# Tabletop humanoid robot kit

**Who and why**
- Schools and college labs order from our catalogue. They want a small walking humanoid that pupils build, program and repair, to learn about joints, balance and sensing.

**What it does**
- Moves by 17 hobby servos: the head turns, the arms gesture, the legs walk.
- Stands on one leg and waves. Walks forward from stored poses in steps of at least 50 mm.
- Holds 50 g in either hand, at any reach.
- Measures distance ahead, reacts to loud sound and to light, and obeys a 38 kHz infrared remote.
- Leaves room for at least six more servos and three more sensors.

**Limits**
- No taller than 420 mm, for a cupboard shelf; no more than 2.2 kg ready to run.
- 7.4 V rechargeable supply; two hours of mixed lesson use on a charge.
- Charges, without being opened, on our present balance charger, which takes an XT60 power plug and a three-pole balance plug of 2.5 mm pitch.
- One switch within easy reach stops every joint. A jammed joint must not overheat its wiring.
- It will fall on its face and back from standing. Neither battery nor boards may be struck.
- Used on smooth tables in dry rooms.
- Pupils assemble it and change a servo with small hand tools.

**Volume and cost**
- 1,000 kits a year.
- Catalogue price about 550 dollars. Build cost at most 300 dollars, with the first year's tooling inside that.

**Our shop and suppliers**
- We have an assembly and packing room with small presses and a test bench. Local firms offer machining, moulding, casting, printing, sheet work, extrusion, rubber goods, wire forming and circuit assembly; hobby parts come from stock.

# The design

**1. What one leg must hold**

Walking puts the whole robot on one foot. I budget 1.68 kg, so 17 N. With hips 64 mm apart and the legs upright, the weight acts 32 mm inside the standing hip: 17 N × 0.032 m = 0.54 N m. At the brief's 2.2 kg it would be 0.69 N m.

A 40 × 20 × 40.5 mm hobby servo stalls at 1.67 N m. I take a third of that, 0.55 N m, as its continuous rating. A 9 g micro servo stalls at 0.15 N m and cannot hold the hip; it only turns the head. The hip has almost no margin, so the stored steps lean the torso over the standing hip and put that side's arm out before a foot lifts.

**2. Spending seventeen servos**

Each leg gets five (hip roll and pitch, knee, ankle pitch and roll), each arm three, the neck one. Twisting hips would turn the robot neatly, but need two more servos or two fewer arm joints. I keep the arms, which also help it balance. It therefore turns only by shuffling.

**3. Servo cases as bones**

A separate skeleton would carry the load past the servos, but adds pieces and weight. Instead, brackets screw to each case and to the next servo's output.

With a fork on one side only, 17 N would act about 25 mm from the output face and put 0.43 N m of tilt on its bearings. I buy servos with a stub opposite the output and fit a free disc there. Fourteen joints are then held on both sides, by forks 51.1 mm wide inside over 50.8 mm of discs.

**4. Sheet instead of moulds**

The structure has 30 metal pieces of 19 designs. At perhaps 4,000 dollars a mould, moulding them would cost 76 dollars a kit in the first year, a quarter of the build cost. Laser-cut and bent 5052-H32 aluminium needs its own bending tools for only five of the designs, and bends at a radius of one thickness.

Covers, hands, head and deck are 1.0 mm; loaded brackets are 1.5 mm. The shin's fork sets that. Its web narrows to 17.5 mm at the bend reliefs and is twisted by the knee: 550 N mm ÷ (17.5 × 1.5² ÷ 3) = 42 MPa at rated torque. In 1.0 mm it would be 94 MPa, near the 110 MPa or so at which this alloy yields in shear. A full stall gives 127 MPa by the same simple sum, so a hard jam may bend the web slightly. That stays open: the web must be at least 21 mm wide at the reliefs before release.

**5. Hips and ankles from one cross**

Crossing both axes at one point would save height but needs a gimbal round a servo. I stack the axes 42 mm apart, joined by one bent cross used four times. Height still closes: 15.5 to the ankle + 42 + 58 shin + 58.4 thigh + 42 + 96 to the neck + 55.5 head = 367 mm.

**6. A knee that folds**

With the knee servo parallel to the hip servo, the shin's web would meet the case about 100° from a straight leg. I set the case at 60° to the hip servo, in one channel that holds both. The knee then folds 120° from straight, and also swings 20° forward.

With the weight over the ankle and the shin leaning 60°, as far as the ankle allows, the knee needs 17 N × 0.050 m = 0.85 N m. That is below stall but above the rating, so deep one-legged crouches must be brief.

**7. Wide feet that miss each other**

Two 80 mm soles centred under ankles 64 mm apart would overlap by 16 mm. Each sole's middle sits 14 mm outside its ankle, which leaves 12 mm between the feet. Length is 127 mm. Die-cut rubber pads, 1 mm thick, grip the table.

**8. Arms and 50 g**

With the arm level, the shoulder carries 0.49 N × 136 mm for the load and 0.59 N × 68 mm for the elbow servo, 0.11 N m together; brackets bring it to about 0.15 N m. The shoulder pitch servos stand inside the chest, where a second fork cheek would need room. Each arm hangs on its output alone.

**9. Battery in front, boards behind**

The hip servos set the torso's depth: two flat frames stand 40.8 mm apart and clamp them.

The 88 × 36 × 14 mm pack lies on the front frame under a 1.5 mm guard, which backs the chest plate. It has 5.3 mm of free depth, of which swelling may take 1.4 and an oversize pack 1.

The boards stack behind. In a backward fall the cover bears on four lines of posts that lead into the rear frame. The tallest part there, the infrared receiver, stands 17 mm under 20 mm of room.

**10. Current, leads and the stop**

- Sixteen stalled servos draw 16 × 2.4 = 38.4 A. The pack gives 44 A and its XT60 socket carries 45 A.
- Each channel has a resettable fuse that holds 1 A and trips at 1.8 A. Walking, at 0.7 A, passes; a jam opens it.
- The slide switch behind the neck works transistors that cut the pack off from every servo and board.
- The controller has 24 channels, 16 of them used. The expansion board has seven sensor ports, three used.
- Leg leads run in 7 mm wrap, arm leads in 5 mm wrap. Each is tied at the torso and on the limb, so no joint pulls at a plug.

**Making**

- Brackets: laser cut, bent (the front frame stays flat), tumbled, powder coated white; the guard is black. The rear frame, deck, guard, saddles and link yokes are bent on a multi-slide, the rest on a brake. Holes for clinch nuts stay bare.
- Sensor bases: laser-cut clear acrylic.
- Boards: FR4, made and populated outside.
- Bought: servos, discs, battery, ranger, processor module, posts, screws, grommets and ties.

**Assembly and service**

1. The shop presses in the clinch nuts and rivets each saddle to its link yoke.
2. Thread a cable tie through each upper arm's saddle. Centre the servos; fit them into saddles, thighs and soles, then add their discs.
3. Build the legs from the foot up, then the arms.
4. Close side boards and hip servos between the frames; add neck, deck, sensors and head.
5. Hang the limbs. Fit the controller, plug in and tie the leads, then stack the expansion board.
6. Slide on the back plate; its notched sides pass the arm leads.
7. Fit pack, guard and chest plate. Plug in from below and store each joint's zero.

To change a limb's servo, unscrew its fork, centre and case screws; no rivet is disturbed. The five servos in the torso need it opened first.

**Check against the brief**

- 17 servos: met.
- One-leg wave: to be tested. I estimate up to 0.5 N m with the lean, against 0.55. At 1.83 kg it is about 0.54, too close to rely on.
- 50 mm steps: planned at 65 mm; to be tested.
- 50 g in either hand: met on torque, about 0.15 against 0.55 N m. The rigid hand only hooks the load, so its hold in every pose is to be tested; where it opens downward it needs a strap, which isn't in the model yet. Wear of the one-sided shoulders is to be tested.
- Sensing and remote: all four are fitted; ranges to be tested.
- Expansion: met on connections, eight servo channels and four sensor ports spare. The frames and webs have spare holes, but no mounting places are laid out for the added parts, and six servos at 60 g bring 1.83 kg to 2.19 before brackets; both need working out. A switched supply of 40 A would cover sixteen stalled servos but not seventeen. With six more, a stall of all would ask 22 × 2.4 = 52.8 A, so the switching transistors and their tracks are rated at 50 A, above the 44 A at which the pack's own protection cuts off; the robot then goes limp before they overheat.
- Height: met, 367 mm.
- Mass: met on the 1.68 kg budget. Adding up the pieces gives nearer 1.83 kg, still inside 2.2, but the upright hip load becomes 0.57 N m, above the rating; weight must come off or the lean must grow.
- 7.4 V: met.
- Two hours: to be tested. It allows 2.2 Ah ÷ 2 h = 1.1 A on average, so continuous walking will probably miss it. The average for mixed use must be calculated; above 1.1 A it needs a larger pack.
- Charger: met, with an extension lead; both plugs are reached under the back plate.
- One stop switch: it cuts power to every joint, but the joints have no brakes and the robot sags. The buyer must say whether that counts as stopped; if not, brakes are needed.
- Jammed joint: to be tested. Each controller channel is fused; the neck servo's 0.65 A at stall is too little to open its supply's 1.1 A fuse, so its wiring must bear that current.
- Falls: to be tested. I estimate that a 2 J point blow dents the guard by 1.9 mm. With 3.3 mm of free depth, a swollen pack that is also 1 mm oversize would leave only 0.9 and be struck. The 5.3 mm leaves it 5.3 − 1.4 − 1 = 2.9 mm, which is 1 mm more than the dent; drop tests must show whether that margin is enough. The 1.0 mm back plate's dent, with 3.4 mm over the processor module and an open window over the receiver, is still to be worked out.
- Smooth tables, dry rooms: rubber pads are fitted and no seals are needed; grip is to be tested.
- Hand tools: met by layout, with cross-recessed screws, nuts and hexagon posts; pupils' time to be tested.
- Cost: not costed. Sheet brackets, repeated pieces and one servo size for sixteen joints serve it. Parts, labour and tooling must be quoted and summed against 300 dollars before release.

Other trade-offs:

- The ankle rolls 30° one way but only 21° the other, where its yoke meets the servo.
- The leg wraps have about 3 mm of slack to spare.
- Servo plugs have no key; on the controller, a resistor protects a reversed one. The neck's plug, on the expansion board, has none and needs one.
- Software must keep hands off hips.

design.py (build123d, millimetres) builds the pieces and their assembly, and ends with product, the parts list, where each made piece names the folder of its shop programs. Its other words: bodies: what moves as one, the first standing still; joins: how the copies of a body hold; joints: a tree, each at 0 in the pose drawn; cables: drawn only; order: each copy with the way it comes from, and how far; show: about six seconds of the product at work; yearly: how many are made in a year; spec: the ratings, loads, sizes and flows of such a product; drives: what moves each axis; tools: tool points with their payload; balances: it walks, flies, swims or balances. Part 1 of 3:

FILE: design.py
"""Humanoid kit: 17 hobby servos joined by bent, powder-coated aluminium brackets."""
from collections import defaultdict
from math import acos, asin, atan2, cos, degrees, hypot, radians, sin

from build123d import *


# ---------------------------------------------------------------- sheet and fasteners
T = 1.5  # load-bearing sheet; every inside bend radius is one thickness
C = 1.0  # cover sheet
FIT = 0.15  # play on each side of a fork; it takes the powder coat, and the screws spring the cheeks shut
M2_CLEAR, M3_CLEAR, M16_CLEAR = 2.4, 3.4, 1.9
PITCH = {1.6: 0.35, 2: 0.4, 3: 0.5}
PAN_HEAD = {1.6: (3, 1), 2: (3.5, 1.3), 3: (5.5, 2)}  # JIS B 1111 cross-recessed pan heads: across, high
CLINCH = {2: (3.6, 0.8, 4.1, 1.6), 3: (4.2, 1.4, 6.3, 1.5)}  # self-clinching nuts: hole, shank long, body across and high
M2_CLOSE = 2.2  # for rivets, and under M2 posts
RIVET_D, RIVET_HEAD = 2, (3.5, 1.2)
RELIEF = T  # beside a bend that ends inside its blank
LEAD_D, PACK_D = 1.2, 3.5  # a flat lead's thickness; 14 AWG
LEG_WRAP_D, ARM_WRAP_D, SLEEVE_D = 7, 5, 3
BAND_W, BAND_T, BAND_HEAD = 2.5, 0.9, (3.5, 4, 4.5)  # 2.5 mm cable tie
BAND_HOLE, BAND_SEAT = 3, 0.65  # its hole, and from the hole's middle to where the band bears

# ---------------------------------------------------------------- standard servo: axis along X, horn at +X, case toward -Z
SERVO_L, SERVO_W, SERVO_H = 40, 20, 40.5
SERVO_NOSE = 10  # output axis to the near end
SERVO_FACE = SERVO_H / 2
SERVO_SEAMS = (9.5, -14)  # gear cover, middle body, bottom cover
HORN_D, HORN_PCD, HORN_T, HORN_HUB_D, HORN_HOLE = 20, 14, 3, 13, 8
HORN_FACE, HORN_LEAD_IN = 25.4, 0.8  # the discs' chamfer leads a yoke on
HORN_SEAT = HORN_FACE - 0.7  # under the centre screw's head
SPLINE_D, SPLINE_TEETH, SPLINE_TOP = 5.8, 25, 23.9  # 25T servo spline
STUB_D = 5  # the idler's stub
MOUNT_AT = 20.5  # centre of the case's own hole circle
MOUNT_HOLES = [(-HORN_PCD / 2, -MOUNT_AT), (HORN_PCD / 2, -MOUNT_AT), (0, -MOUNT_AT - HORN_PCD / 2)]
TIE_HOLES = [(side * HORN_PCD / 2, MOUNT_HOLES[2][1]) for side in (-1, 1)]  # over the case's tie screws
TIE_HEAD, TIE_RECESS = (2.6, 1), (3, 1.5)  # across and high: the four tie screws are the servo's own and stay in it; their heads lie in the bottom cover
HORN_HOLES = [(HORN_PCD / 2, 0), (0, HORN_PCD / 2), (-HORN_PCD / 2, 0), (0, -HORN_PCD / 2)]
LEAD_X = -14.5  # the lead's plug, in the near end of the case
CASE_IN = SERVO_FACE + FIT  # half the inside width of a bracket round a case
YOKE_IN = HORN_FACE + FIT  # half the inside width of a yoke

# ---------------------------------------------------------------- limbs
YOKE_W, YOKE_REACH = 24, 23  # cheek width; axis to the inside of the web
SADDLE_W, SADDLE_REACH = 23, 32
WEB_LIP, WEB_LIPS = 5, 25  # a lip stiffens each long edge of these webs: high, and over both; a cable tie passes between the saddle's lip and its servo
RIVETS = [(HORN_PCD / 2 * cos(radians(turn)), HORN_PCD / 2 * sin(radians(turn))) for turn in range(45, 360, 90)]  # saddle to link yoke
WEB_SPARE_X = 13
WEB_HOLES = [(0, 0, HORN_HOLE), *[(x, y, M2_CLOSE) for x, y in RIVETS], *[(side * WEB_SPARE_X, 0, M2_CLEAR) for side in (-1, 1)]]
LINK = SADDLE_REACH + 2 * T + YOKE_REACH  # upper arm and shin
CROSS, CROSS_W, CROSS_WAIST_R = 42, 23, 11  # axis to axis; cheek width
CROSS_HOLE_AT = (6.8, 13.5)  # for cable ties
KNEE_BACK, KNEE_DOWN, KNEE_SET = 19.5, 55, 60  # knee from hip pitch axis; angle between the two cases
THIGH_FRONT, THIGH_TOP, THIGH_END = 12, 17, 53.5
THIGH_EDGE = [(-6, -THIGH_END), (6.5, -45), (10.5, -37), (10.5, -THIGH_TOP)]
HAND_BACK = SERVO_W / 2 + FIT
HAND_TOP, PALM_TOP, PALM_END, KNUCKLE = 22, 30.5, 57.5, 60
HAND_EAR = 3.5  # round the two further screws of the rear cheek, which keep the hand from turning
PALM_WINDOW = [(-9, 41), (9, 41), (9, 51), (0, 57), (-9, 51)]  # its tip stops before the bend
FINGER_BENDS, FINGER_LENGTHS = (27, 47, 55), (17.5, 15, 7)
FINGER_SLOT, FINGER_PITCH, KNUCKLE_HOLE = 5.5, 10.5, 8
THUMB_W, THUMB_EDGE, THUMB_ROOT, THUMB_END = 8, 10.5, 52.5, 72
SOLE_L, SOLE_W, SOLE_OUT, SOLE_AHEAD = 127, 80, 14, 2.5  # the sole's middle lies outside and ahead of the ankle
SOLE_TOP, TOE_W, TOE_CUT = 13, 38, 9
SOLE_HOLE_D, SOLE_HOLES = 3, (60.5, 108)
LIP_H, LIP_DIP, LIP_DIP_L, LIP_RAMP = 7.5, 4, 34, 8
TAB_X, TAB_TOP, TAB_LOW, TAB_GAP = (-10.5, 30.5), 3.5, -7.5, 3
TAB_HOLES = [(MOUNT_AT + HORN_PCD / 2, 0), (MOUNT_AT, -HORN_PCD / 2)]
PAD_L, PAD_T, PAD_R = 41, 1, 1
ANKLE_Z = SOLE_TOP + T + PAD_T

# ---------------------------------------------------------------- torso: origin midway between the hip roll axes
HIP_X, SHOULDER_Z = 32, 75
TORSO_X, TORSO_TOP = 58, 91.5
FRAME_Y = CASE_IN + T  # outer faces of the two frames
FRAME_EDGE = [(17.5, -6), (20, 6.5), (24.5, 10), (28.8, 12), (28.8, 24), (35.2, 24), (35.2, 12), (40.5, 8), (48.5, 31), (57, 37), (57, TORSO_TOP)]
FRAME_SPARE_HOLES = [(9.6, 0), (HIP_X - HORN_PCD / 2, 13.5), (HIP_X + HORN_PCD / 2, 13.5)]
FRAME_SCREW_X, FRAME_SCREW_Z, BACK_SCREW_Z = 48.5, (55, 76), (44, 86.5)
FRONT_WINDOW = (21, 78.5, 17, 7)  # x, z, wide, high
REAR_WINDOW = (38.5, 81.5, 10, 5)  # for the shoulder servos' leads
ARM_TAB = (38.5, 72, 7, 23)  # x, root, wide, long: lanced from the rear frame, and the arm's leads are tied to it
LEG_TIE, LEG_TIE_SLANT = (41, 33), 20  # where the leg's leads are tied to the rear frame
GROMMET, GROMMET_R, GROMMET_WALL = (19, 11), 3, 1  # its hole; the bore of 17 x 9 passes the battery's plugs
FRONT_GROMMET, REAR_GROMMET = (-11.3, 27.5), (-5, 12)
NECK_WINDOW = (0, 70.5, 10, 6)  # for the neck servo's lead
SIDE_LOW, SIDE_HIGH, SIDE_FLANGE, SIDE_ROOF = 39.5, 91, 10.5, 8.5
SIDE_WINDOW = [(0, 57.5), (11, 66), (11, 86), (-11, 86), (-11, 66)]
CAP_TOP, CAP_X = 98, 43.5  # the deck's raised ends
SHOULDER_SERVO_X = TORSO_X - T - SERVO_FACE
SHOULDER_X = SHOULDER_SERVO_X + HORN_FACE + T + YOKE_REACH
CHEST_POST_L, CHEST_POSTS = 22, [(-36, 81.5), (36, 81.5), (0, 21)]
CHEST_Y = FRAME_Y + CHEST_POST_L + C
CHEST_X, CHEST_TIP, CHEST_CORNER, CHEST_SIDE_LOW = 46.5, 13, 31, 34
COLLAR_X, COLLAR_Z, WING_ANGLE = 23, 82.5, 40
CHEST_SLOT = (62, 26, 5)  # z, long, wide
PULSE_W, PULSE = 1.2, [(-31.5, 60.4), (-10, 60.4), (-4.6, 68.5), (4.6, 52.3), (10, 60.4), (31.5, 60.4)]
BACK_X, BACK_LOW, BACK_TOP, BACK_STRAP, BACK_FOOT, DRIVER_HOLE = 56, 26, 91, 9, 9, 5
BACK_UPRIGHTS = (5, 8)  # behind and before the window in each side
BACK_NOTCH = 10  # opens each window to the front, so that the plate goes on and comes off past the arm's leads
INFRARED_WINDOW = 12
BATTERY, BATTERY_Z, BATTERY_R = (88, 14, 36), 51.5, 3  # two pouch cells in their sleeve
BATTERY_PAD = (90, 1, 35)  # foam between the pack and the plain face of the front frame
BATTERY_PLAY, SWELL = 2, 5.3  # room round the pack's edges, and in front of it: it may swell by 1.4 and be 1 over size, and a fall may dent the guard by 1.9
CUSHION_L = 10  # foam holds the pack's ends, where it does not swell
GUARD = (BATTERY[0] + 2 * BATTERY_PLAY, BATTERY_PAD[1] + BATTERY[1] + SWELL, BATTERY[2] + 2 * BATTERY_PLAY)  # inside; the guard backs the chest and stands on the front frame
GUARD_END, GUARD_NOTCH, GUARD_FOOT = (30, 14), (23, 12), (6, 5)  # wide and long: its end tabs, the notch for the pack's leads, and its feet
GUARD_SCREW_X, GUARD_SCREW_Z = {1: (-41.5, 41.5), -1: (11,)}, 25  # over and under the pack; from the pack's middle

# ---------------------------------------------------------------- neck and head: origin on top of the neck horn
NECK_Y, NECK_Z = -4, 96
MICRO_L, MICRO_W, MICRO_NOSE, MICRO_CAP_D = 23, 12, 6, 11.8  # 9 g servo in the SG90 case
MICRO_LOBE_D, MICRO_LOBE_AT, MICRO_PLAY = 5.5, 6, 0.4  # the gear cap's second lobe, and the play round the case
MICRO_LEVELS = (-30, -14, -11.5, -7.5, -3.4)  # bottom, under and over the ears, top of the body, top of the gear cap
MICRO_EAR_L, MICRO_HOLES = 32.2, (-8.5, 19.5)
MICRO_SPLINE_D, MICRO_SPLINE_TOP = 4.8, -0.8
NECK_HORN_D, NECK_HORN_T, NECK_HORN_PCD = 12, 2.8, 8.4
NECK_SHELF_W, NECK_FLANGE, NECK_SCREW = 24, 7, (6, 75)
NECK_POST_L = TORSO_TOP - C - NECK_Z - MICRO_LEVELS[2]
FACE_Y, HEAD_W, JAW_Z, BROW_Z = -14, 50, 18, 47.5
CHIN_W, CHIN_Z, CHIN_L, CHIN_LEAN, HEAD_BASE_L = 31, 12.5, 7, 15, 18
BROW_L, CROWN_L = 8.5, 3.5
TEMPLE_EDGE = [(4, 19), (14, 41.5), (14, 54.5), (-6, 54.5)]
TEMPLE_SLOTS = [(3, 44.3, 8.5), (3, 38.5, 6.5)]  # y, z, long
EYE_X, EYE_Z, EYE_D, EYE_L = 13, 34, 16, 12  # HC-SR04 ranger
RANGER, RANGER_HOLES = (45, 1.2, 20.5), (41, 17)
RANGER_GAP = 1.5  # spacers keep its solder joints off the face
CRYSTAL, CRYSTAL_Z = (10.2, 3.8), 41.8
MOUTH_W, MOUTH_TOP, MOUTH_LOW = 11, 27.5, 20.5

# ---------------------------------------------------------------- boards
PCB_T = 1.6
CONTROL, CONTROL_HOLES, CONTROL_Z = (64, 49), (54, 42), 62
BOARD_POST_L, STACK_POST_L, BACK_POST_L = 6, 16, 20  # a backward fall goes from the back plate down these, onto the outer face of the rear frame
CONTROL_Y = FRAME_Y + BOARD_POST_L  # undersides of the two boards
EXPANSION_Y = CONTROL_Y + PCB_T + STACK_POST_L
BACK_Y = EXPANSION_Y + PCB_T + BACK_POST_L + C
EXPANSION_WAIST = (42, 33)  # the servo leads pass beside it
HEADER_X, HEADER_PITCH, HEADER_FIRST = 27, 2.54, 2  # servo headers: three pins at 2.54
HEADERS = [(side * HEADER_X, half * (HEADER_FIRST + k * HEADER_PITCH)) for side in (-1, 1) for half in (-1, 1) for k in range(6)[::half]]
HEADER_ROWS = {"ankle roll": 0, "ankle pitch": 1, "knee": 2, "hip pitch": 3, "hip roll": 4, "elbow": 9, "shoulder roll": 10, "shoulder pitch": 11}
CHANNELS = {f"{side} {joint}": first + row for side, first in (("left", 0), ("right", 12)) for joint, row in HEADER_ROWS.items()}
PORTS = [(side * 15.5, y) for side in (-1, 1) for y in (-17.4, -5.8, 5.8, 17.4)]  # JST PH, four pins at 2.0
XT60_AT, XH_AT = (3.6, -16.5), (17.5, -20.5)  # the middle of their pins; both sockets open downward at the controller's lower edge, where a hand reaches them under the back plate
SWITCH_AT = (14, 21.5)  # on its upper edge: the lever stands in the open behind the neck, where a finger reaches it from above
SWITCH, SWITCH_LEVER, SWITCH_TRAVEL = (8.6, 4.4, 4.7), (2, 4, 2), 2
XT60, XT60_PITCH, XT60_PIN, XT60_NOSE, XT60_GRIP = (15.5, 8.2), 7.2, 3.5, 7.5, 8  # AMASS XT60: section; the plug's length inside and outside the socket
XT60_BACK, XT60_LEGS, XT60_MOUTH, XT60_HOLE = 1.85, 6, 16.35, 2.7  # the right-angle socket XT60PW-M, from its pins
XH, XH_PITCH, XH_MOUTH, XH_PLUG = (9.9, 6.1, 7), 2.5, 7.6, (7.3, 4.1, 7.5)  # JST XH, three poles: socket, its mouth from the pins, and plug
LUG_HOLE, SWITCH_LUGS = 1.5, 8.2  # for the switch's two lugs
LINK_AT, NECK_HEADER_AT = (-10.9, 17.4), (0, 16)  # the expansion board plugs straight onto the controller
PIN, PIN_L, HEADER_T, PLUG, SOCKET_H = 0.64, 6, 2.5, (7.7, 2.5, 14), 6  # 2.54 pin header, JR servo plug, JST PH socket
STRIP_H = 8.5  # 2.54 socket strip
NANO, NANO_AT, NANO_ROWS, NANO_PINS, NANO_USB = (17.8, 43.2), (0, -1.5), 15.24, 15, (7.7, 9.2, 4)  # Arduino Nano; in its sockets it stands 16.6 high
INFRARED_AT, INFRARED = PORTS[-1], (7, 7, 15)  # the receiver in its holder looks out through the back plate
SENSOR, SENSOR_MIDDLE = (20, 50), (-4, -5)  # both modules sit on the same row of holes
SENSOR_HOLE_D = 4.2
SENSOR_GRID, SENSOR_POST_X, SENSOR_POSTS_Y, SENSOR_POST_L = 8, 51.5, (-9, 7), 10
BASE, BASE_SCREW_Y = (12, 37, 3), 14.5
SENSOR_EYE_Y, SENSOR_SOCKET_Y = -19.5, 18.5  # microphone or light cell, and the lead's socket, from the board's middle
MICROPHONE, LIGHT_CELL = (9.7, 6.7), (5, 5)  # across, high
MICROPHONE_PINS = 2.54


def fold(panel, a, b, angle, t):
    """Bends the sheet at the edge a-b of a panel (metal on the left, + toward the panel's normal); gives the plane of the flange, y pointing away from the bend."""
    start, end = panel.from_local_coords(a), panel.from_local_coords(b)
    along, up = (end - start).normalized(), panel.z_dir
    hinge = Axis(start + up * (2 * t if angle > 0 else -t), -along if angle > 0 else along)
    revolve(Face(Wire.make_polygon([start, end, end + up * t, start + up * t])), hinge, abs(angle))
    middle = hinge.position + ((start + end) / 2 - hinge.position).rotate(hinge, abs(angle))
    return Plane(middle, x_dir=-along, z_dir=up.rotate(hinge, abs(angle)))


def outline(*points):
    """A polygon through the points, whichever way round they are given."""
    area = sum(a[0] * b[1] - a[1] * b[0] for a, b in zip(points, points[1:] + points[:1]))
    return Face(Wire.make_polygon(points if area > 0 else points[::-1]))


def both_sides(points):
    return [*points, *[(-x, y) for x, y in reversed(points) if x]]


def corners_at(sketch, *points):
    return [v for v in sketch.vertices() if any(abs(v.X - x) + abs(v.Y - y) < 1e-3 for x, y in points)]


def horn_cheek(width, root, axis=0):
    """A round-ended cheek from root up to its axis, with the horn's pattern: four M2 on a 14 mm circle."""
    with BuildSketch(mode=Mode.PRIVATE) as cheek:
        with Locations((0, root)):
            Rectangle(width, axis - root, align=(Align.CENTER, Align.MIN))
        with Locations((0, axis)):
            Circle(width / 2)
        if axis - root < width / 2:
            with Locations((0, root)):
                Rectangle(width, width, align=(Align.CENTER, Align.MAX), mode=Mode.SUBTRACT)
        with Locations((0, axis)):
            Circle(HORN_HOLE / 2, mode=Mode.SUBTRACT)
            with Locations(*HORN_HOLES):
                Circle(M2_CLEAR / 2, mode=Mode.SUBTRACT)
    return cheek.sketch


def channel(inside, reach, width, axis, web_holes, lips=None):
    """A U with its web reach under the X axis and a horn pattern in each cheek; web_holes: (x, y, d); lips: the width over the web's two lips."""
    web, flat = Plane.XY.offset(-reach - T), inside - T
    with BuildPart() as u:
        with BuildSketch(web):
            Rectangle(2 * flat, width)
            for x, y, d in web_holes:
                with Locations((x, y)):
                    Circle(d / 2, mode=Mode.SUBTRACT)
            if lips:
                root, half = lips / 2 - 2 * T, flat - RELIEF - 0.5
                with GridLocations(0, 2 * root + width, 1, 2):
                    Rectangle(2 * (half + RELIEF), width, mode=Mode.SUBTRACT)
                with GridLocations(2 * half + RELIEF, 2 * root, 2, 2):
                    Circle(RELIEF / 2, mode=Mode.SUBTRACT)
        extrude(amount=T)
        fold(web, (flat, -width / 2), (flat, width / 2), 90, T)
        with BuildSketch(Plane.YZ.offset(inside)):
            add(horn_cheek(width, T - reach, axis))
        extrude(amount=T)
        mirror(about=Plane.YZ)
        for side in (-1, 1) if lips else ():
            with BuildSketch(fold(web, (side * half, side * root), (-side * half, side * root), 90, T)):
                Rectangle(2 * half, WEB_LIP - 2 * T, align=(Align.CENTER, Align.MIN))
            extrude(amount=T)
    return u.part


def make_shoulder_yoke():
    return channel(YOKE_IN, YOKE_REACH, YOKE_W, 0, [(0, 0, HORN_HOLE), *[(x, y, M2_CLEAR) for x, y in HORN_HOLES]])


def make_link_yoke():
    return channel(YOKE_IN, YOKE_REACH, YOKE_W, 0, WEB_HOLES, WEB_LIPS)


def make_saddle():
    return channel(CASE_IN, SADDLE_REACH, SADDLE_W, -MOUNT_AT, WEB_HOLES, WEB_LIPS)


def make_cross_yoke():
    web, arm, half = Plane.XY.offset(-T / 2), YOKE_IN - T, CROSS_W / 2
    with BuildPart() as cross:
        with BuildSketch(web) as plate:
            Rectangle(2 * arm, CROSS_W)
            Rectangle(CROSS_W, 2 * arm)
            fillet(corners_at(plate, *[(x, y) for x in (-half, half) for y in (-half, half)]), CROSS_WAIST_R)
            Circle(BAND_HOLE / 2, mode=Mode.SUBTRACT)
        extrude(amount=T)
        fold(web, (arm, -half), (arm, half), 90, T)
        fold(web, (half, arm), (-half, arm), -90, T)
        for cheek in (Plane.YZ.offset(YOKE_IN), Plane((0, YOKE_IN, 0), x_dir=(1, 0, 0), z_dir=(0, 1, 0))):
            with BuildSketch(cheek):
                add(horn_cheek(CROSS_W, 1.5 * T, CROSS / 2))
                with Locations((0, CROSS / 2 - CROSS_HOLE_AT[1])), GridLocations(2 * CROSS_HOLE_AT[0], 0, 2, 1):
                    Circle(BAND_HOLE / 2, mode=Mode.SUBTRACT)
            extrude(amount=T)
        mirror(about=Plane.YZ)
        mirror(about=Plane.XZ)
    return cross.part


KNEE_SERVO = Pos(0, KNEE_BACK, -KNEE_DOWN) * Rot(KNEE_SET - 180, 0, 0)  # in the thigh
on_knee_servo = lambda holes: [tuple((KNEE_SERVO * Pos(0, y, z)).position)[1:] for y, z in holes]
KNEE_HOLES = on_knee_servo([MOUNT_HOLES[0], MOUNT_HOLES[2]])


def make_thigh():
    front = Plane((0, -THIGH_FRONT - T, 0), x_dir=(1, 0, 0), z_dir=(0, 1, 0))
    with BuildPart() as thigh:
        with BuildSketch(front):
            with Locations((0, THIGH_TOP)):
                Rectangle(2 * (CASE_IN - T), THIGH_END - THIGH_TOP, align=(Align.CENTER, Align.MIN))
        extrude(amount=T)
        fold(front, (CASE_IN - T, THIGH_TOP), (CASE_IN - T, THIGH_END), 90, T)
        with BuildSketch(Plane.YZ.offset(CASE_IN)) as cheek:
            add(outline((T - THIGH_FRONT, -THIGH_TOP), (T - THIGH_FRONT, -THIGH_END), *THIGH_EDGE))
            fillet(corners_at(cheek, *THIGH_EDGE), 2.5)
            with Locations(*MOUNT_HOLES, *KNEE_HOLES):
                Circle(M2_CLEAR / 2, mode=Mode.SUBTRACT)
            with Locations(TIE_HOLES[0], *on_knee_servo(TIE_HOLES)):
                Circle(0.8, mode=Mode.SUBTRACT)
        extrude(amount=T)
        mirror(about=Plane.YZ)
    return thigh.part


def hand_bracket(rear):
    """rear: the side of the cheek that takes all three of the servo's mounting holes."""
    back = Plane((0, -HAND_BACK - C, 0), x_dir=(1, 0, 0), z_dir=(0, 1, 0))
    flat, half = CASE_IN - C, CASE_IN + C
    bars = [-half, *[k * FINGER_PITCH + e * FINGER_SLOT / 2 for k in (-1, 0, 1) for e in (-1, 1)], half]
    with BuildPart() as hand:
        with BuildSketch(back):
            add(outline(*both_sides([(flat, PALM_TOP), (flat, PALM_END + C), (half, PALM_END + C), (half, KNUCKLE)])))
            add(outline(*PALM_WINDOW), mode=Mode.SUBTRACT)
        extrude(amount=C)
        fold(back, (flat, PALM_TOP), (flat, PALM_END), 90, C)
        with BuildSketch(Plane.YZ.offset(CASE_IN)) as cheek:
            root, thumb = C - HAND_BACK, THUMB_EDGE - THUMB_W
            add(outline((root, -HAND_TOP), (root, -PALM_END), (root + 3, -PALM_END), (thumb, -THUMB_ROOT),
                        (thumb, THUMB_W / 2 - THUMB_END), (THUMB_EDGE, THUMB_W / 2 - THUMB_END), (THUMB_EDGE, -HAND_TOP)))
            fillet(corners_at(cheek, (root, -HAND_TOP), (THUMB_EDGE, -HAND_TOP)), 3)
            fillet(corners_at(cheek, (thumb, -THUMB_ROOT)), 0.5)
            with Locations((THUMB_EDGE - THUMB_W / 2, THUMB_W / 2 - THUMB_END)):
                Circle(THUMB_W / 2)
            with Locations(MOUNT_HOLES[2]):
                Circle(M2_CLEAR / 2, mode=Mode.SUBTRACT)
            with Locations(*TIE_HOLES):
                Circle(M2_CLOSE / 2, mode=Mode.SUBTRACT)
        extrude(amount=C)
        mirror(about=Plane.YZ)
        with BuildSketch(Plane.YZ.offset(rear * (CASE_IN + C / 2))) as ear:
            top, low = HAND_EAR - MOUNT_AT, -HAND_EAR - MOUNT_AT
            add(outline((-THUMB_EDGE, top), (-THUMB_EDGE, low), (root, low - 1.5), (THUMB_EDGE, low - 1.5), (THUMB_EDGE, top)))
            fillet(ear.vertices().group_by(Axis.Y)[-1], 3)
        extrude(amount=C / 2, both=True)
        with BuildSketch(Plane.YZ), Locations(*MOUNT_HOLES[:2]):
            Circle(M2_CLEAR / 2)
        extrude(amount=rear * half, mode=Mode.SUBTRACT)
        knuckles = fold(back, (half, KNUCKLE), (-half, KNUCKLE), FINGER_BENDS[0], C)
        with BuildSketch(knuckles), Locations((0, FINGER_LENGTHS[0] / 2)):
            Rectangle(2 * half, FINGER_LENGTHS[0])
            Circle(KNUCKLE_HOLE / 2, mode=Mode.SUBTRACT)
        extrude(amount=C)
        fingers = fold(knuckles, (half, FINGER_LENGTHS[0]), (-half, FINGER_LENGTHS[0]), FINGER_BENDS[1], C)
        with BuildSketch(fingers):
            Rectangle(2 * half, FINGER_LENGTHS[1], align=(Align.CENTER, Align.MIN))
            with Locations((0, 3 * C)), GridLocations(FINGER_PITCH, 0, 3, 1):
                Rectangle(FINGER_SLOT, FINGER_LENGTHS[1], align=(Align.CENTER, Align.MIN), mode=Mode.SUBTRACT)
        extrude(amount=C)
        joints = [fold(fingers, (right, FINGER_LENGTHS[1]), (left, FINGER_LENGTHS[1]), FINGER_BENDS[2], C) for left, right in zip(bars[::2], bars[1::2])]
        with BuildSketch(joints[0].shift_origin((joints[0].origin + joints[-1].origin) / 2)) as tips:
            Rectangle(2 * half, FINGER_LENGTHS[2], align=(Align.CENTER, Align.MIN))
            fillet(tips.vertices().group_by(Axis.Y)[-1], 2.5)
            with GridLocations(FINGER_PITCH, 0, 3, 1):
                Rectangle(FINGER_SLOT, 2 * C, align=(Align.CENTER, Align.MIN), mode=Mode.SUBTRACT)
        extrude(amount=C)
    return hand.part


def make_left_hand():
    return hand_bracket(1)


def make_right_hand():
    return hand_bracket(-1)


SOLE_MIDDLE = (SOLE_OUT, -SOLE_AHEAD)
SOLE_FLAT, LIP_L = SOLE_W / 2 - 2 * T, SOLE_L - 2 * TOE_CUT


def make_left_sole():
    under = Plane((*SOLE_MIDDLE, -SOLE_TOP - T))
    floor, root = Plane.XY.offset(-SOLE_TOP - T), CASE_IN + 2 * T
    with BuildPart() as sole:
        with BuildSketch(floor):
            with Locations(SOLE_MIDDLE):
                add(outline(*both_sides([(TOE_W / 2, -SOLE_L / 2), (SOLE_FLAT, -LIP_L / 2 - 1), (SOLE_FLAT, LIP_L / 2 + 1), (TOE_W / 2, SOLE_L / 2)])))
                with GridLocations(*SOLE_HOLES, 2, 2):
                    Circle(SOLE_HOLE_D / 2, mode=Mode.SUBTRACT)
            with Locations((sum(TAB_X) / 2, 0)):  # the window that the two tabs are lanced from
                Rectangle(TAB_X[1] - TAB_X[0], 2 * root, mode=Mode.SUBTRACT)
                with GridLocations(TAB_X[1] - TAB_X[0] + TAB_GAP, 0, 2, 1):
                    SlotCenterToCenter(2 * root, TAB_GAP, rotation=90, mode=Mode.SUBTRACT)
        extrude(amount=T)
        for side in (-1, 1):
            lip = fold(under, (side * SOLE_FLAT, -side * LIP_L / 2), (side * SOLE_FLAT, side * LIP_L / 2), 90, T)
            with BuildSketch(lip):
                add(outline(*both_sides([(LIP_L / 2, 0), (LIP_L / 2 - LIP_RAMP, LIP_H), (LIP_DIP_L / 2 + LIP_DIP, LIP_H), (LIP_DIP_L / 2, LIP_H - LIP_DIP)])))
            extrude(amount=T)
            fold(floor, (TAB_X[side < 0], side * root), (TAB_X[side > 0], side * root), 90, T)
            with BuildSketch(Plane.XZ.offset(side * (CASE_IN + T / 2))) as tab:
                tops = [(TAB_X[1], TAB_TOP), (HORN_D / 2 + 1, TAB_TOP), (HORN_D / 2 + 1, -2), (HORN_HUB_D / 2, TAB_LOW), (TAB_X[0], TAB_LOW)]
                add(outline((TAB_X[0], T - SOLE_TOP), (TAB_X[1], T - SOLE_TOP), *tops))
                fillet(corners_at(tab, *tops), 1)
                with Locations(*TAB_HOLES):
                    Circle(M2_CLEAR / 2, mode=Mode.SUBTRACT)
            extrude(amount=T / 2, both=True)
    return sole.part


def make_right_sole():
    with BuildPart() as sole:
        add(mirror(make_left_sole(), about=Plane.YZ, mode=Mode.PRIVATE))
    return sole.part


PAD_EDGE = both_sides([(TOE_W / 2, -SOLE_L / 2), (SOLE_FLAT, -LIP_L / 2 - 1), (SOLE_FLAT, PAD_L - SOLE_L / 2)])


def make_sole_pad():
    with BuildPart() as pad:
        with BuildSketch() as shape:
            add(outline(*PAD_EDGE))
            fillet(shape.vertices(), PAD_R)
        extrude(amount=PAD_T)
    return pad.part


HIP_HOLES = [(side * HIP_X + y, -z) for side in (-1, 1) for y, z in MOUNT_HOLES]
FRAME_SCREWS = [(side * FRAME_SCREW_X, z) for side in (-1, 1) for z in FRAME_SCREW_Z]
BACK_SCREWS = [(side * FRAME_SCREW_X, z) for side in (-1, 1) for z in BACK_SCREW_Z]
NECK_SCREWS = [(side * NECK_SCREW[0], NECK_SCREW[1]) for side in (-1, 1)]
BOARD_HOLES = [(x * CONTROL_HOLES[0] / 2, y * CONTROL_HOLES[1] / 2) for x in (-1, 1) for y in (-1, 1)]
CONTROL_POSTS = [(x, CONTROL_Z + y) for x, y in BOARD_HOLES]
GUARD_SCREWS = [(x, BATTERY_Z + side * GUARD_SCREW_Z) for side, xs in GUARD_SCREW_X.items() for x in xs]
LEG_TIE_SPAN = LEG_WRAP_D / 2 + BAND_SEAT
LEG_TIE_HOLES = both_sides([(LEG_TIE[0] + e * cos(radians(LEG_TIE_SLANT)), LEG_TIE[1] + e * sin(radians(LEG_TIE_SLANT))) for e in (-LEG_TIE_SPAN, LEG_TIE_SPAN)])
mirrored = lambda window: [window, (-window[0], *window[1:])]


def frame_plate(clear, bores, windows, grommet):
    """Front or rear wall of the torso, flat: its y is the torso's height. bores: their places by diameter."""
    with BuildPart() as frame:
        with BuildSketch() as plate:
            add(outline(*both_sides(FRAME_EDGE)))
            fillet(plate.vertices(), 1)
            with Locations(*HIP_HOLES, *FRAME_SCREWS, *clear):
                Circle(M2_CLEAR / 2, mode=Mode.SUBTRACT)
            with Locations(*both_sides(FRAME_SPARE_HOLES)):
                Circle(1, mode=Mode.SUBTRACT)
            for d, places in bores.items():
                with Locations(*places):
                    Circle(d / 2, mode=Mode.SUBTRACT)
            for x, z, wide, high in windows:
                with Locations((x, z)):
                    RectangleRounded(wide, high, 1, mode=Mode.SUBTRACT)
            with Locations(grommet):
                RectangleRounded(*GROMMET, GROMMET_R, mode=Mode.SUBTRACT)
        extrude(amount=T)
    return frame.part


def make_front_frame():
    return frame_plate(NECK_SCREWS, {M2_CLOSE: CHEST_POSTS, CLINCH[2][0]: GUARD_SCREWS}, mirrored(FRONT_WINDOW), FRONT_GROMMET)


def make_rear_frame():
    at, root, wide, long = ARM_TAB
    with BuildPart() as frame:
        add(frame_plate(BACK_SCREWS, {M3_CLEAR: CONTROL_POSTS, BAND_HOLE: LEG_TIE_HOLES}, [*mirrored(REAR_WINDOW), NECK_WINDOW], REAR_GROMMET))
        for x in (-at, at):
            with BuildSketch() as window, Locations((x, root)):
                Rectangle(wide + 2 * RELIEF, long + 3.5 * T, align=(Align.CENTER, Align.MAX))
                fillet(window.vertices().group_by(Axis.Y)[0], 1)
                with GridLocations(wide + RELIEF, 0, 2, 1):
                    Circle(RELIEF / 2)
            extrude(amount=T, mode=Mode.SUBTRACT)
            with BuildSketch(fold(Plane.XY, (x - wide / 2, root), (x + wide / 2, root), -90, T)) as tab:
                Rectangle(wide, long, align=(Align.CENTER, Align.MIN))
                fillet(tab.vertices().group_by(Axis.Y)[-1], 1)
                with Locations((0, long - ARM_WRAP_D - BAND_SEAT)):
                    Circle(BAND_HOLE / 2, mode=Mode.SUBTRACT)
            extrude(amount=T)
    return frame.part


GUARD_Y = FRAME_Y + GUARD[1] + T  # its outer face, 0.2 behind the chest


def make_battery_guard():
    web = Plane((0, -GUARD_Y, BATTERY_Z), x_dir=(-1, 0, 0), z_dir=(0, 1, 0))
    flat, half, wall_l, (foot_w, foot_l) = GUARD[0] / 2 - T, GUARD[2] / 2 - T, GUARD[1] - T, GUARD_FOOT
    with BuildPart() as guard:
        with BuildSketch(web):
            Rectangle(2 * flat, 2 * half)
        extrude(amount=T)
        for side, feet in GUARD_SCREW_X.items():
            with BuildSketch(fold(web, (side * flat, -side * GUARD_END[0] / 2), (side * flat, side * GUARD_END[0] / 2), 90, T)) as end:
                Rectangle(*GUARD_END, align=(Align.CENTER, Align.MIN))
                fillet(end.vertices().group_by(Axis.Y)[-1], 2)
            extrude(amount=T)
            wall, root = fold(web, (side * flat, side * half), (-side * flat, side * half), 90, T), wall_l - 2 * T
            along = lambda x: x * wall.x_dir.X
            with BuildSketch(wall):
                Rectangle(2 * flat, wall_l, align=(Align.CENTER, Align.MIN))
                with Locations(*[(along(x), root) for x in feet]):
                    Rectangle(foot_w + 2 * RELIEF, wall_l, align=(Align.CENTER, Align.MIN), mode=Mode.SUBTRACT)
                    with GridLocations(foot_w + RELIEF, 0, 2, 1):
                        Circle(RELIEF / 2, mode=Mode.SUBTRACT)
                if side < 0:
                    with Locations((along(FRONT_GROMMET[0]), wall_l)):
                        RectangleRounded(GUARD_NOTCH[0], 2 * GUARD_NOTCH[1], 3, mode=Mode.SUBTRACT)
            extrude(amount=T)
            for x in feet:
                with BuildSketch(fold(wall, (along(x) + foot_w / 2, root), (along(x) - foot_w / 2, root), -90, T)) as foot:
                    Rectangle(foot_w, foot_l, align=(Align.CENTER, Align.MIN))
                    fillet(foot.vertices().group_by(Axis.Y)[-1], 1)
                    with Locations((0, GUARD_SCREW_Z - half - 3 * T)):
                        Circle(M2_CLEAR / 2, mode=Mode.SUBTRACT)
                extrude(amount=T)
    return guard.part


ROOF_HOLES = [(y, 2) for y in (-BASE_SCREW_Y, BASE_SCREW_Y)] + [(y, 3) for y in SENSOR_POSTS_Y]


def side_board(side):
    wall, flat, top = Plane((TORSO_X, 0, 0), x_dir=(0, -1, 0), z_dir=(-1, 0, 0)), CASE_IN - 2 * T, CAP_TOP - C - 2 * T
    with BuildPart() as board:
        with BuildSketch(wall):
            add(outline(*both_sides([(flat, SIDE_LOW), (flat, top)])))
            add(outline(*SIDE_WINDOW), mode=Mode.SUBTRACT)
            with Locations((0, SHOULDER_Z)), Locations(*MOUNT_HOLES):
                Circle(M2_CLEAR / 2, mode=Mode.SUBTRACT)
        extrude(amount=T)
        for a, b in (((flat, SIDE_LOW), (flat, SIDE_HIGH)), ((-flat, SIDE_HIGH), (-flat, SIDE_LOW))):
            with BuildSketch(fold(wall, a, b, 90, T)) as flange:
                Rectangle(SIDE_HIGH - SIDE_LOW, SIDE_FLANGE, align=(Align.CENTER, Align.MIN))
                fillet(flange.vertices().group_by(Axis.Y)[-1], 2)
            extrude(amount=T)
        with BuildSketch(fold(wall, (flat, top), (-flat, top), 90, T)) as roof:
            Rectangle(2 * flat, SIDE_ROOF, align=(Align.CENTER, Align.MIN))
            fillet(roof.vertices().group_by(Axis.Y)[-1], 1)
        extrude(amount=T)
        with BuildSketch(Plane.XZ), Locations(*[(FRAME_SCREW_X, z) for z in FRAME_SCREW_Z]):
            Circle(CLINCH[2][0] / 2)
        extrude(amount=CASE_IN, both=True, mode=Mode.SUBTRACT)
        with BuildSketch(Plane.XZ), Locations(*[(FRAME_SCREW_X, z) for z in BACK_SCREW_Z]):
            Circle(CLINCH[2][0] / 2)
        extrude(amount=-CASE_IN, mode=Mode.SUBTRACT)
        with BuildSketch(Plane.XY.offset(CAP_TOP - C)):
            for y, d in ROOF_HOLES:
                with Locations((SENSOR_POST_X, y)):
                    Circle(CLINCH[d][0] / 2)
        extrude(amount=-T, mode=Mode.SUBTRACT)
        if side < 0:
            mirror(about=Plane.YZ, mode=Mode.REPLACE)
    return board.part


def make_left_side_board():
    return side_board(1)


def make_right_side_board():
    return side_board(-1)


def gear_cap(play=0):
    """The keyhole outline of the neck servo's gear cap."""
    with BuildSketch(mode=Mode.PRIVATE) as cap:
        Circle(MICRO_CAP_D / 2 + play)
        SlotCenterPoint((0, MICRO_LOBE_AT / 2), (0, MICRO_LOBE_AT), MICRO_LOBE_D + 2 * play)
    return cap.sketch


def make_deck():
    floor, half = Plane.XY.offset(TORSO_TOP - C), SERVO_FACE - FIT
    rise = CAP_TOP - TORSO_TOP - 3 * C
    with BuildPart() as deck:
        with BuildSketch(floor):
            Rectangle(2 * (CAP_X - C), 2 * half)
            with Locations((0, NECK_Y)):
                add(gear_cap(MICRO_PLAY), mode=Mode.SUBTRACT)
                with Locations(*[(0, y) for y in MICRO_HOLES]):
                    Circle(M2_CLEAR / 2, mode=Mode.SUBTRACT)
        extrude(amount=C)
        riser = fold(floor, (CAP_X - C, -half), (CAP_X - C, half), 90, C)
        with BuildSketch(riser):
            Rectangle(2 * half, rise, align=(Align.CENTER, Align.MIN))
        extrude(amount=C)
        fold(riser, (half, rise), (-half, rise), -90, C)
        with BuildSketch(Plane.XY.offset(CAP_TOP - C)) as cap:
            with Locations((CAP_X + 2 * C, 0)):
                Rectangle(TORSO_X - CAP_X - 2 * C, 2 * half, align=(Align.MIN, Align.CENTER))
            fillet(cap.vertices().group_by(Axis.X)[-1], 1)
            for y, d in ROOF_HOLES:
                with Locations((SENSOR_POST_X, y)):
                    Circle(d / 2 + 0.2, mode=Mode.SUBTRACT)
        extrude(amount=C)
        mirror(about=Plane.YZ)
    return deck.part


NECK_SHELF_Z = NECK_Z + MICRO_LEVELS[1]
MICRO_MIDDLE = MICRO_L / 2 - MICRO_NOSE


def make_neck_bracket():
    shelf, root, half = Plane.XY.offset(NECK_SHELF_Z - T), 2 * T - CASE_IN, NECK_SHELF_W / 2
    with BuildPart() as bracket:
        with BuildSketch(shelf) as plate:
            add(outline(*both_sides([(half, root), (half, CASE_IN - 0.5)])))
            fillet(plate.vertices().group_by(Axis.Y)[-1], 2)
            with Locations((-MICRO_W / 2 - MICRO_PLAY, NECK_Y + MICRO_MIDDLE)):  # open to one side: the servo slides in with its lead under the shelf
                Rectangle(NECK_SHELF_W, MICRO_L + MICRO_PLAY, align=(Align.MIN, Align.CENTER), mode=Mode.SUBTRACT)
            chamfer(plate.vertices().group_by(Axis.X)[-1].sort_by_distance((half, NECK_Y + MICRO_MIDDLE))[:2], 1)
            with Locations(*[(0, NECK_Y + y) for y in MICRO_HOLES]):
                Circle(M2_CLOSE / 2, mode=Mode.SUBTRACT)
        extrude(amount=T)
        with BuildSketch(fold(shelf, (-half, root), (half, root), -90, T)) as flange:
            Rectangle(NECK_SHELF_W, NECK_FLANGE, align=(Align.CENTER, Align.MIN))
            fillet(flange.vertices().group_by(Axis.Y)[-1], 2)
        extrude(amount=T)
        with BuildSketch(Plane.XZ.offset(CASE_IN)), Locations(*NECK_SCREWS):
            Circle(CLINCH[2][0] / 2)
        extrude(amount=-T, mode=Mode.SUBTRACT)
    return bracket.part


def make_chest():
    front = Plane((0, -CHEST_Y, 0), x_dir=(-1, 0, 0), z_dir=(0, 1, 0))
    top, rear = TORSO_TOP - 2 * C, -FRAME_Y - 0.3
    wing_l = (TORSO_X - CHEST_X - 2 * C) / cos(radians(WING_ANGLE))
    with BuildPart() as chest:
        with BuildSketch(front) as shield:
            add(outline(*both_sides([(0, CHEST_TIP), (CHEST_X, CHEST_CORNER), (CHEST_X, top), (COLLAR_X - C, top), (0, COLLAR_Z)])))
            fillet(corners_at(shield, (0, CHEST_TIP)), 5)
            with Locations(*CHEST_POSTS):
                Circle(M2_CLEAR / 2, mode=Mode.SUBTRACT)
        extrude(amount=C)
        high, rise = top - CHEST_CORNER, CHEST_SIDE_LOW - CHEST_CORNER
        wing = fold(front, (-CHEST_X, top), (-CHEST_X, CHEST_CORNER), WING_ANGLE, C)
        with BuildSketch(wing):
            add(outline((-high / 2, 0), (high / 2, 0), (high / 2, wing_l), (rise - high / 2, wing_l)))
        extrude(amount=C)
        flank = fold(wing, (high / 2, wing_l), (rise - high / 2, wing_l), 90 - WING_ANGLE, C)
        with BuildSketch(flank) as side:
            Rectangle(high - rise, rear - flank.origin.Y, align=(Align.CENTER, Align.MIN))
            fillet(side.vertices().group_by(Axis.Y)[-1], 1)
            with Locations((CHEST_SLOT[0] - flank.origin.Z, (rear - flank.origin.Y) / 2)):
                SlotOverall(*CHEST_SLOT[1:], mode=Mode.SUBTRACT)
        extrude(amount=C)
        fold(front, (-COLLAR_X, top), (C - CHEST_X, top), 90, C)
        with BuildSketch(Plane.XY.offset(TORSO_TOP - C)):
            add(outline((COLLAR_X, 2 * C - CHEST_Y), (CHEST_X + C, 2 * C - CHEST_Y), (TORSO_X - 0.5, flank.origin.Y), (TORSO_X - 0.5, rear), (COLLAR_X, rear)))
        extrude(amount=C)
        mirror(about=Plane.YZ)
        with BuildSketch(Plane.XZ.offset(CHEST_Y)):
            for a, b in zip(PULSE, PULSE[1:]):
                SlotCenterPoint(((a[0] + b[0]) / 2, (a[1] + b[1]) / 2), b, PULSE_W)
        extrude(amount=-C, mode=Mode.SUBTRACT)
    return chest.part


ARM_TIE = (ARM_TAB[0], FRAME_Y + T + ARM_TAB[3] - ARM_WRAP_D / 2, ARM_TAB[1] - T + ARM_WRAP_D / 2)  # the wrap's middle, on its tab


def make_back_plate():
    back, flat = Plane.XZ.offset(-BACK_Y), BACK_X - 2 * C
    reach, half = BACK_Y - FRAME_Y - 4 * C, BACK_STRAP / 2
    low = BACK_SCREW_Z[0] - half
    with BuildPart() as cover:
        with BuildSketch(back) as plate:
            add(outline(*both_sides([(flat, BACK_LOW), (flat, BACK_TOP)])))
            fillet(plate.vertices().group_by(Axis.Y)[0], 3)
            with Locations(*BACK_SCREWS):
                Circle(DRIVER_HOLE / 2, mode=Mode.SUBTRACT)
            with Locations(*CONTROL_POSTS):
                Circle(M3_CLEAR / 2, mode=Mode.SUBTRACT)
        extrude(amount=C)
        side = fold(back, (flat, low), (flat, BACK_TOP), 90, C)
        with BuildSketch(side) as wall:
            Rectangle(BACK_TOP - low, reach, align=(Align.CENTER, Align.MIN))
            with Locations((0, BACK_UPRIGHTS[0])):
                RectangleRounded(BACK_TOP - low - 2 * BACK_STRAP, reach - sum(BACK_UPRIGHTS), 2, align=(Align.CENTER, Align.MIN), mode=Mode.SUBTRACT)
            notch = side.origin.Z - ARM_TIE[2]
            with Locations((notch, reach)):
                Rectangle(BACK_NOTCH, 2 * BACK_UPRIGHTS[1] + C, mode=Mode.SUBTRACT)
            fillet(corners_at(wall, *[(notch + e * BACK_NOTCH / 2, y) for e in (-1, 1) for y in (reach, reach - BACK_UPRIGHTS[1])]), 1.5)
        extrude(amount=C)
        for z in BACK_SCREW_Z:
            along = side.origin.Z - z
            with BuildSketch(fold(side, (along + half, reach), (along - half, reach), 90, C)) as foot:
                Rectangle(BACK_STRAP, BACK_FOOT, align=(Align.CENTER, Align.MIN))
                fillet(foot.vertices().group_by(Axis.Y)[-1], 2)
                with Locations((0, flat - FRAME_SCREW_X)):
                    Circle(M2_CLEAR / 2, mode=Mode.SUBTRACT)
            extrude(amount=C)
        mirror(about=Plane.YZ)
        with BuildSketch(back), Locations((-INFRARED_AT[0], CONTROL_Z + INFRARED_AT[1])):
            Circle(INFRARED_WINDOW / 2)
        extrude(amount=C, mode=Mode.SUBTRACT)
    return cover.part


RANGER_SCREWS = [(x * RANGER_HOLES[0] / 2, EYE_Z + z * RANGER_HOLES[1] / 2) for x in (-1, 1) for z in (-1, 1)]
NECK_HORN_HOLES = [(side * NECK_HORN_PCD / 2, 0) for side in (-1, 1)]

def make_head():
    face, flat = Plane((0, FACE_Y, 0), x_dir=(-1, 0, 0), z_dir=(0, 1, 0)), HEAD_W / 2 - 2 * C
    chin_top, chin = 2 * C + CHIN_L * cos(radians(CHIN_LEAN)), CHIN_W / 2
    with BuildPart() as head:
        with BuildSketch(face):
            add(outline(*both_sides([(chin, chin_top), (chin, CHIN_Z), (flat, JAW_Z), (flat, BROW_Z)])))
            with Locations((0, EYE_Z)), GridLocations(2 * EYE_X, 0, 2, 1):
                Circle(EYE_D / 2 + 0.3, mode=Mode.SUBTRACT)
            with Locations((0, CRYSTAL_Z)):
                SlotOverall(CRYSTAL[0] + 0.8, CRYSTAL[1] + 0.8, mode=Mode.SUBTRACT)
            with BuildLine():
                Polyline((-MOUTH_W / 2, MOUTH_TOP - 1.5), (-MOUTH_W / 2, MOUTH_TOP), (MOUTH_W / 2, MOUTH_TOP), (MOUTH_W / 2, MOUTH_TOP - 1.5))
                ThreePointArc((MOUTH_W / 2, MOUTH_TOP - 1.5), (0, MOUTH_LOW), (-MOUTH_W / 2, MOUTH_TOP - 1.5))
            make_face(mode=Mode.SUBTRACT)
            with Locations(*RANGER_SCREWS):
                Circle(M16_CLEAR / 2, mode=Mode.SUBTRACT)
        extrude(amount=C)
        fold(face, (flat, JAW_Z), (flat, BROW_Z - C), 90, C)
        with BuildSketch(Plane.YZ.offset(-HEAD_W / 2)) as temple:
            add(outline((FACE_Y + 2 * C, JAW_Z), *TEMPLE_EDGE, (FACE_Y + 2 * C, BROW_Z + C)))
            fillet(corners_at(temple, *TEMPLE_EDGE), 1.5)
            for y, z, long in TEMPLE_SLOTS:
                with Locations((y, z)):
                    SlotOverall(long, 1.2, rotation=45, mode=Mode.SUBTRACT)
        extrude(amount=C)
        mirror(about=Plane.YZ)
        forehead = fold(face, (flat, BROW_Z), (-flat, BROW_Z), 45, C)
        with BuildSketch(forehead):
            Rectangle(2 * flat, BROW_L, align=(Align.CENTER, Align.MIN))
        extrude(amount=C)
        with BuildSketch(fold(forehead, (flat, BROW_L), (-flat, BROW_L), 45, C)):
            Rectangle(2 * flat, CROWN_L, align=(Align.CENTER, Align.MIN))
        extrude(amount=C)
        throat = fold(face, (-chin, chin_top), (chin, chin_top), CHIN_LEAN, C)
        with BuildSketch(throat):
            Rectangle(CHIN_W, CHIN_L, align=(Align.CENTER, Align.MIN))
        extrude(amount=C)
        with BuildSketch(fold(throat, (chin, CHIN_L), (-chin, CHIN_L), 90 - CHIN_LEAN, C)) as base:
            Rectangle(CHIN_W, HEAD_BASE_L, align=(Align.CENTER, Align.MIN))
            fillet(base.vertices().group_by(Axis.Y)[-1], 3)
        extrude(amount=C)
        with BuildSketch():
            Circle(M2_CLEAR / 2)
            with Locations(*NECK_HORN_HOLES):
                Circle(M16_CLEAR / 2)
        extrude(amount=C, mode=Mode.SUBTRACT)
    return head.part


def make_sensor_base():
    with BuildPart() as base:
        with BuildSketch():
            RectangleRounded(*BASE[:2], 2)
            for y, d in ROOF_HOLES:
                with Locations((0, y)):
                    Circle(d / 2 + 0.2, mode=Mode.SUBTRACT)
        extrude(amount=BASE[2])
    return base.part


SENSOR_HOLES = [(side * SENSOR_GRID / 2, y - SENSOR_MIDDLE[1]) for side in (-1, 1) for y in SENSOR_POSTS_Y]


def circuit_board(size, radius, holes, hole_d, waist=None):
    with BuildPart() as board:
        with BuildSketch():
            RectangleRounded(*size, radius)
            if waist:
                with GridLocations(2 * size[0], 0, 2, 1):
                    RectangleRounded(2 * size[0] - waist[0], waist[1], 2, mode=Mode.SUBTRACT)
            with Locations(*holes):
                Circle(hole_d / 2, mode=Mode.SUBTRACT)
        extrude(amount=PCB_T)
    return board.part


def make_servo_controller():
    with BuildPart() as board:
        add(circuit_board(CONTROL, 4, BOARD_HOLES, 3.2))
        for at, pitch, d in ((XT60_AT, XT60_PITCH, XT60_HOLE), (SWITCH_AT, SWITCH_LUGS, LUG_HOLE)):
            with Locations(at), GridLocations(pitch, 0, 2, 1):
                Hole(d / 2)
    return board.part


def make_expansion_board():
    return circuit_board(CONTROL, 4, BOARD_HOLES, 3.2, EXPANSION_WAIST)


def make_sound_sensor():
    return circuit_board(SENSOR, 1.5, SENSOR_HOLES, SENSOR_HOLE_D)


def make_light_sensor():
    return circuit_board(SENSOR, 1.5, SENSOR_HOLES, SENSOR_HOLE_D)


# ---------------------------------------------------------------- bought parts
def spline(d, teeth):
    return outline(*[((d / 2 - 0.25 * (k % 2)) * cos(radians(180 * k / teeth)), (d / 2 - 0.25 * (k % 2)) * sin(radians(180 * k / teeth))) for k in range(2 * teeth)])


BOSS_TOP, SHAFT_FOOT, CASE_THREAD = SERVO_FACE + 0.6, 14, 6


def make_servo_case():
    ties = [*TIE_HOLES, *[(y, HORN_PCD / 2) for y, _ in TIE_HOLES]]
    with BuildPart() as case:
        with BuildSketch(Plane.YZ), Locations((0, SERVO_NOSE - SERVO_L / 2)):
            RectangleRounded(SERVO_W, SERVO_L, 1.5)
        extrude(amount=SERVO_FACE, both=True)
        chamfer([e for f in case.faces().filter_by(Axis.X) for e in f.edges()], 0.5)
        for x in SERVO_SEAMS:
            with BuildSketch(Plane.YZ.offset(x)), Locations((0, SERVO_NOSE - SERVO_L / 2)):
                Rectangle(SERVO_W + 2, SERVO_L + 2)
                RectangleRounded(SERVO_W - 0.5, SERVO_L - 0.5, 1.25, mode=Mode.SUBTRACT)
            extrude(amount=0.3, mode=Mode.SUBTRACT)
        with BuildSketch(Plane.XZ), Locations((-2, SERVO_NOSE - SERVO_L / 2)):  # the label's recess in each side
            RectangleRounded(16, 31, 2)
        label = extrude(amount=0.2, both=True, mode=Mode.PRIVATE)
        with Locations((0, -SERVO_W / 2, 0), (0, SERVO_W / 2, 0)):
            add(label, mode=Mode.SUBTRACT)
        for side in (-1, 1):
            with BuildSketch(Plane.YZ.offset(side * SERVO_FACE)):
                Circle(HORN_HUB_D / 2)
            extrude(amount=side * (BOSS_TOP - SERVO_FACE))
            with BuildSketch(Plane.YZ.offset(side * SERVO_FACE)), Locations(*MOUNT_HOLES):
                Circle(1)
            extrude(amount=-side * CASE_THREAD, mode=Mode.SUBTRACT)
            with BuildSketch(Plane.YZ.offset(side * SERVO_FACE)), Locations(*ties):
                Circle(TIE_RECESS[0] / 2 if side < 0 else 0.8)
            extrude(amount=-side * TIE_RECESS[1], mode=Mode.SUBTRACT)
        with BuildSketch(Plane.YZ.offset(TIE_RECESS[1] - SERVO_FACE)), Locations(*ties):
            Circle(TIE_HEAD[0] / 2)
        extrude(amount=-TIE_HEAD[1])
        with BuildSketch(Plane.YZ.offset(-HORN_SEAT)):
            Circle(STUB_D / 2)
        extrude(amount=HORN_SEAT - BOSS_TOP)
        with BuildSketch(Plane.YZ.offset(-HORN_SEAT)):
            Circle(1.5)
        extrude(amount=7.5, mode=Mode.SUBTRACT)
        with BuildSketch(Plane.YZ.offset(SHAFT_FOOT)):
            Circle(SPLINE_D / 2 + 0.13)
        extrude(amount=BOSS_TOP - SHAFT_FOOT, mode=Mode.SUBTRACT)
        with Locations((LEAD_X, 0, SERVO_NOSE)):  # the lead's keyed plug
            Box(4.5, 8, 1.2)
    return case.part


def make_servo_output():
    with BuildPart() as shaft:
        with BuildSketch(Plane.YZ.offset(SHAFT_FOOT)):
            Circle(SPLINE_D / 2 + 0.1)
        extrude(amount=BOSS_TOP - SHAFT_FOOT)
        with BuildSketch(Plane.YZ.offset(BOSS_TOP)):
            add(spline(SPLINE_D, SPLINE_TEETH))
        extrude(amount=SPLINE_TOP - BOSS_TOP)
        with BuildSketch(Plane.YZ.offset(SPLINE_TOP)):
            Circle(1.5)
        extrude(amount=-7, mode=Mode.SUBTRACT)
    return shaft.part


def horn_disc(driven):
    """The splined horn, or the idler that runs on the stub."""
    under, hub, seat = HORN_FACE - HORN_T, BOSS_TOP + (0.2 if driven else 0.05), HORN_SEAT - (0 if driven else 0.05)
    bore = (M3_CLEAR if driven else STUB_D + 0.08) / 2
    with BuildPart() as disc:
        with BuildSketch() as half:
            add(outline((hub, bore), (hub, HORN_HUB_D / 2 - 1), (under, HORN_HUB_D / 2 - 1), (under, HORN_D / 2), (HORN_FACE, HORN_D / 2), (HORN_FACE, 3.2), (seat, 3.2), (seat, bore)))
            chamfer(corners_at(half, (HORN_FACE, HORN_D / 2)), HORN_LEAD_IN)
            chamfer(corners_at(half, (under, HORN_D / 2)), 0.4)
        revolve(axis=Axis.X)
        with BuildSketch(Plane.YZ.offset(HORN_FACE)), Locations(*HORN_HOLES):
            Circle(1)
        extrude(amount=-HORN_T, mode=Mode.SUBTRACT)
        if driven:
            with BuildSketch(Plane.YZ.offset(SPLINE_TOP)):
                add(spline(SPLINE_D, SPLINE_TEETH))
            extrude(amount=hub - SPLINE_TOP, mode=Mode.SUBTRACT)
    return disc.part


def make_horn():
    return horn_disc(True)


def make_idler():
    return horn_disc(False)


def make_neck_servo_case():
    bottom, under, over, top, cap = MICRO_LEVELS
    with BuildPart() as case:
        with BuildSketch(Plane.XY.offset(bottom)), Locations((0, MICRO_MIDDLE)):
            RectangleRounded(MICRO_W, MICRO_L, 0.8)
        extrude(amount=top - bottom)
        with BuildSketch(Plane.XY.offset(under)):
            with Locations((0, MICRO_MIDDLE)):
                RectangleRounded(MICRO_W, MICRO_EAR_L, 0.8)
            with Locations(*[(0, y) for y in MICRO_HOLES]):
                Circle(1.1, mode=Mode.SUBTRACT)
        extrude(amount=over - under)
        with BuildSketch(Plane.XY.offset(top)):
            add(gear_cap())
        extrude(amount=cap - top)
        with BuildSketch(Plane.XY.offset(cap)):
            Circle(MICRO_SPLINE_D / 2 + 0.13)
        extrude(amount=-5, mode=Mode.SUBTRACT)
    return case.part


def make_neck_servo_output():
    with BuildPart() as shaft:
        with BuildSketch(Plane.XY.offset(MICRO_LEVELS[4])):
            Circle(MICRO_SPLINE_D / 2 + 0.1)
        extrude(amount=-5)
        with BuildSketch(Plane.XY.offset(MICRO_LEVELS[4])):
            add(spline(MICRO_SPLINE_D, 20))
        extrude(amount=MICRO_SPLINE_TOP - MICRO_LEVELS[4])
        with BuildSketch(Plane.XY.offset(MICRO_SPLINE_TOP)):
            Circle(1)
        extrude(amount=-5.5, mode=Mode.SUBTRACT)
    return shaft.part


def make_neck_horn():
    with BuildPart() as horn:
        with BuildSketch():
            Circle(NECK_HORN_D / 2)
            Circle(1.1, mode=Mode.SUBTRACT)
            with Locations(*NECK_HORN_HOLES):
                Circle(0.8, mode=Mode.SUBTRACT)
        extrude(amount=-NECK_HORN_T)
        with BuildSketch(Plane.XY.offset(MICRO_SPLINE_TOP)):
            add(spline(MICRO_SPLINE_D, 20))
        extrude(amount=-NECK_HORN_T, mode=Mode.SUBTRACT)
    return horn.part


RANGER_FRONT = FACE_Y + C + RANGER_GAP
RANGER_SOCKET = (0, RANGER_FRONT + RANGER[1] + 2.5, EYE_Z - RANGER[2] / 2 - 1.5)


def make_ranger_board():
    with BuildPart() as board:
        with BuildSketch(Plane.XZ.offset(-RANGER_FRONT)):
            with Locations((0, EYE_Z)):
                Rectangle(RANGER[0], RANGER[2])
            with Locations(*RANGER_SCREWS):
                Circle(M16_CLEAR / 2, mode=Mode.SUBTRACT)
        extrude(amount=-RANGER[1])
        with Locations((0, RANGER_FRONT + RANGER[1], EYE_Z + 2)), GridLocations(13.5, 0, 3, 1):  # its three chips
            Box(4, 1.5, 9, align=(Align.CENTER, Align.MIN, Align.CENTER))
        with Locations(RANGER_SOCKET):
            Box(12, 5, 8)
        with BuildSketch(Plane.XZ.offset(-RANGER_FRONT)), Locations((0, MOUTH_TOP - 1.8)), GridLocations(HEADER_PITCH, 0, 4, 1):
            Circle(0.6)
        extrude(amount=0.6)
    return board.part


def make_ranger_can():
    with BuildPart() as can:
        Cylinder(EYE_D / 2, EYE_L, align=(Align.CENTER, Align.CENTER, Align.MIN))
        fillet(can.edges().sort_by(Axis.Z)[-1], 0.6)
        with Locations((0, 0, EYE_L)):
            Hole(EYE_D / 2 - 1.5, 2)
    return can.part


def make_ranger_mesh():
    with BuildPart() as mesh:
        Cylinder(EYE_D / 2 - 1.5, 0.8, align=(Align.CENTER, Align.CENTER, Align.MIN))
        Cone(3.5, 2.5, 1.2, align=(Align.CENTER, Align.CENTER, Align.MIN))
    return mesh.part


def make_ranger_crystal():
    with BuildPart() as crystal:
        with BuildSketch():
            SlotOverall(*CRYSTAL)
        extrude(amount=3.5)
        fillet(crystal.edges().group_by(Axis.Z)[-1], 0.5)
    return crystal.part


def make_microphone():
    with BuildPart() as capsule:
        Cylinder(MICROPHONE[0] / 2, MICROPHONE[1], align=(Align.CENTER, Align.CENTER, Align.MIN))
        fillet(capsule.edges().sort_by(Axis.Z)[-1], 0.4)
        with Locations((0, 0, MICROPHONE[1])):
            Hole(MICROPHONE[0] / 2 - 0.7, 0.3)
    return capsule.part


def make_light_cell():
    with BuildPart() as cell:
        Cylinder(LIGHT_CELL[0] / 2, LIGHT_CELL[1], align=(Align.CENTER, Align.CENTER, Align.MIN))
        Cylinder(LIGHT_CELL[0] / 2 + 0.4, 1, align=(Align.CENTER, Align.CENTER, Align.MIN))
        fillet(cell.edges().sort_by(Axis.Z)[-1], 0.4)
    return cell.part


def pin_header(across, rows, body=HEADER_T):
    with BuildPart() as header:
        Box(across * HEADER_PITCH, rows * HEADER_PITCH, body, align=(Align.CENTER, Align.CENTER, Align.MIN))
        with BuildSketch(Plane.XY.offset(body)), GridLocations(HEADER_PITCH, HEADER_PITCH, across, rows):
            Rectangle(PIN, PIN)
        extrude(amount=PIN_L)
    return header.part
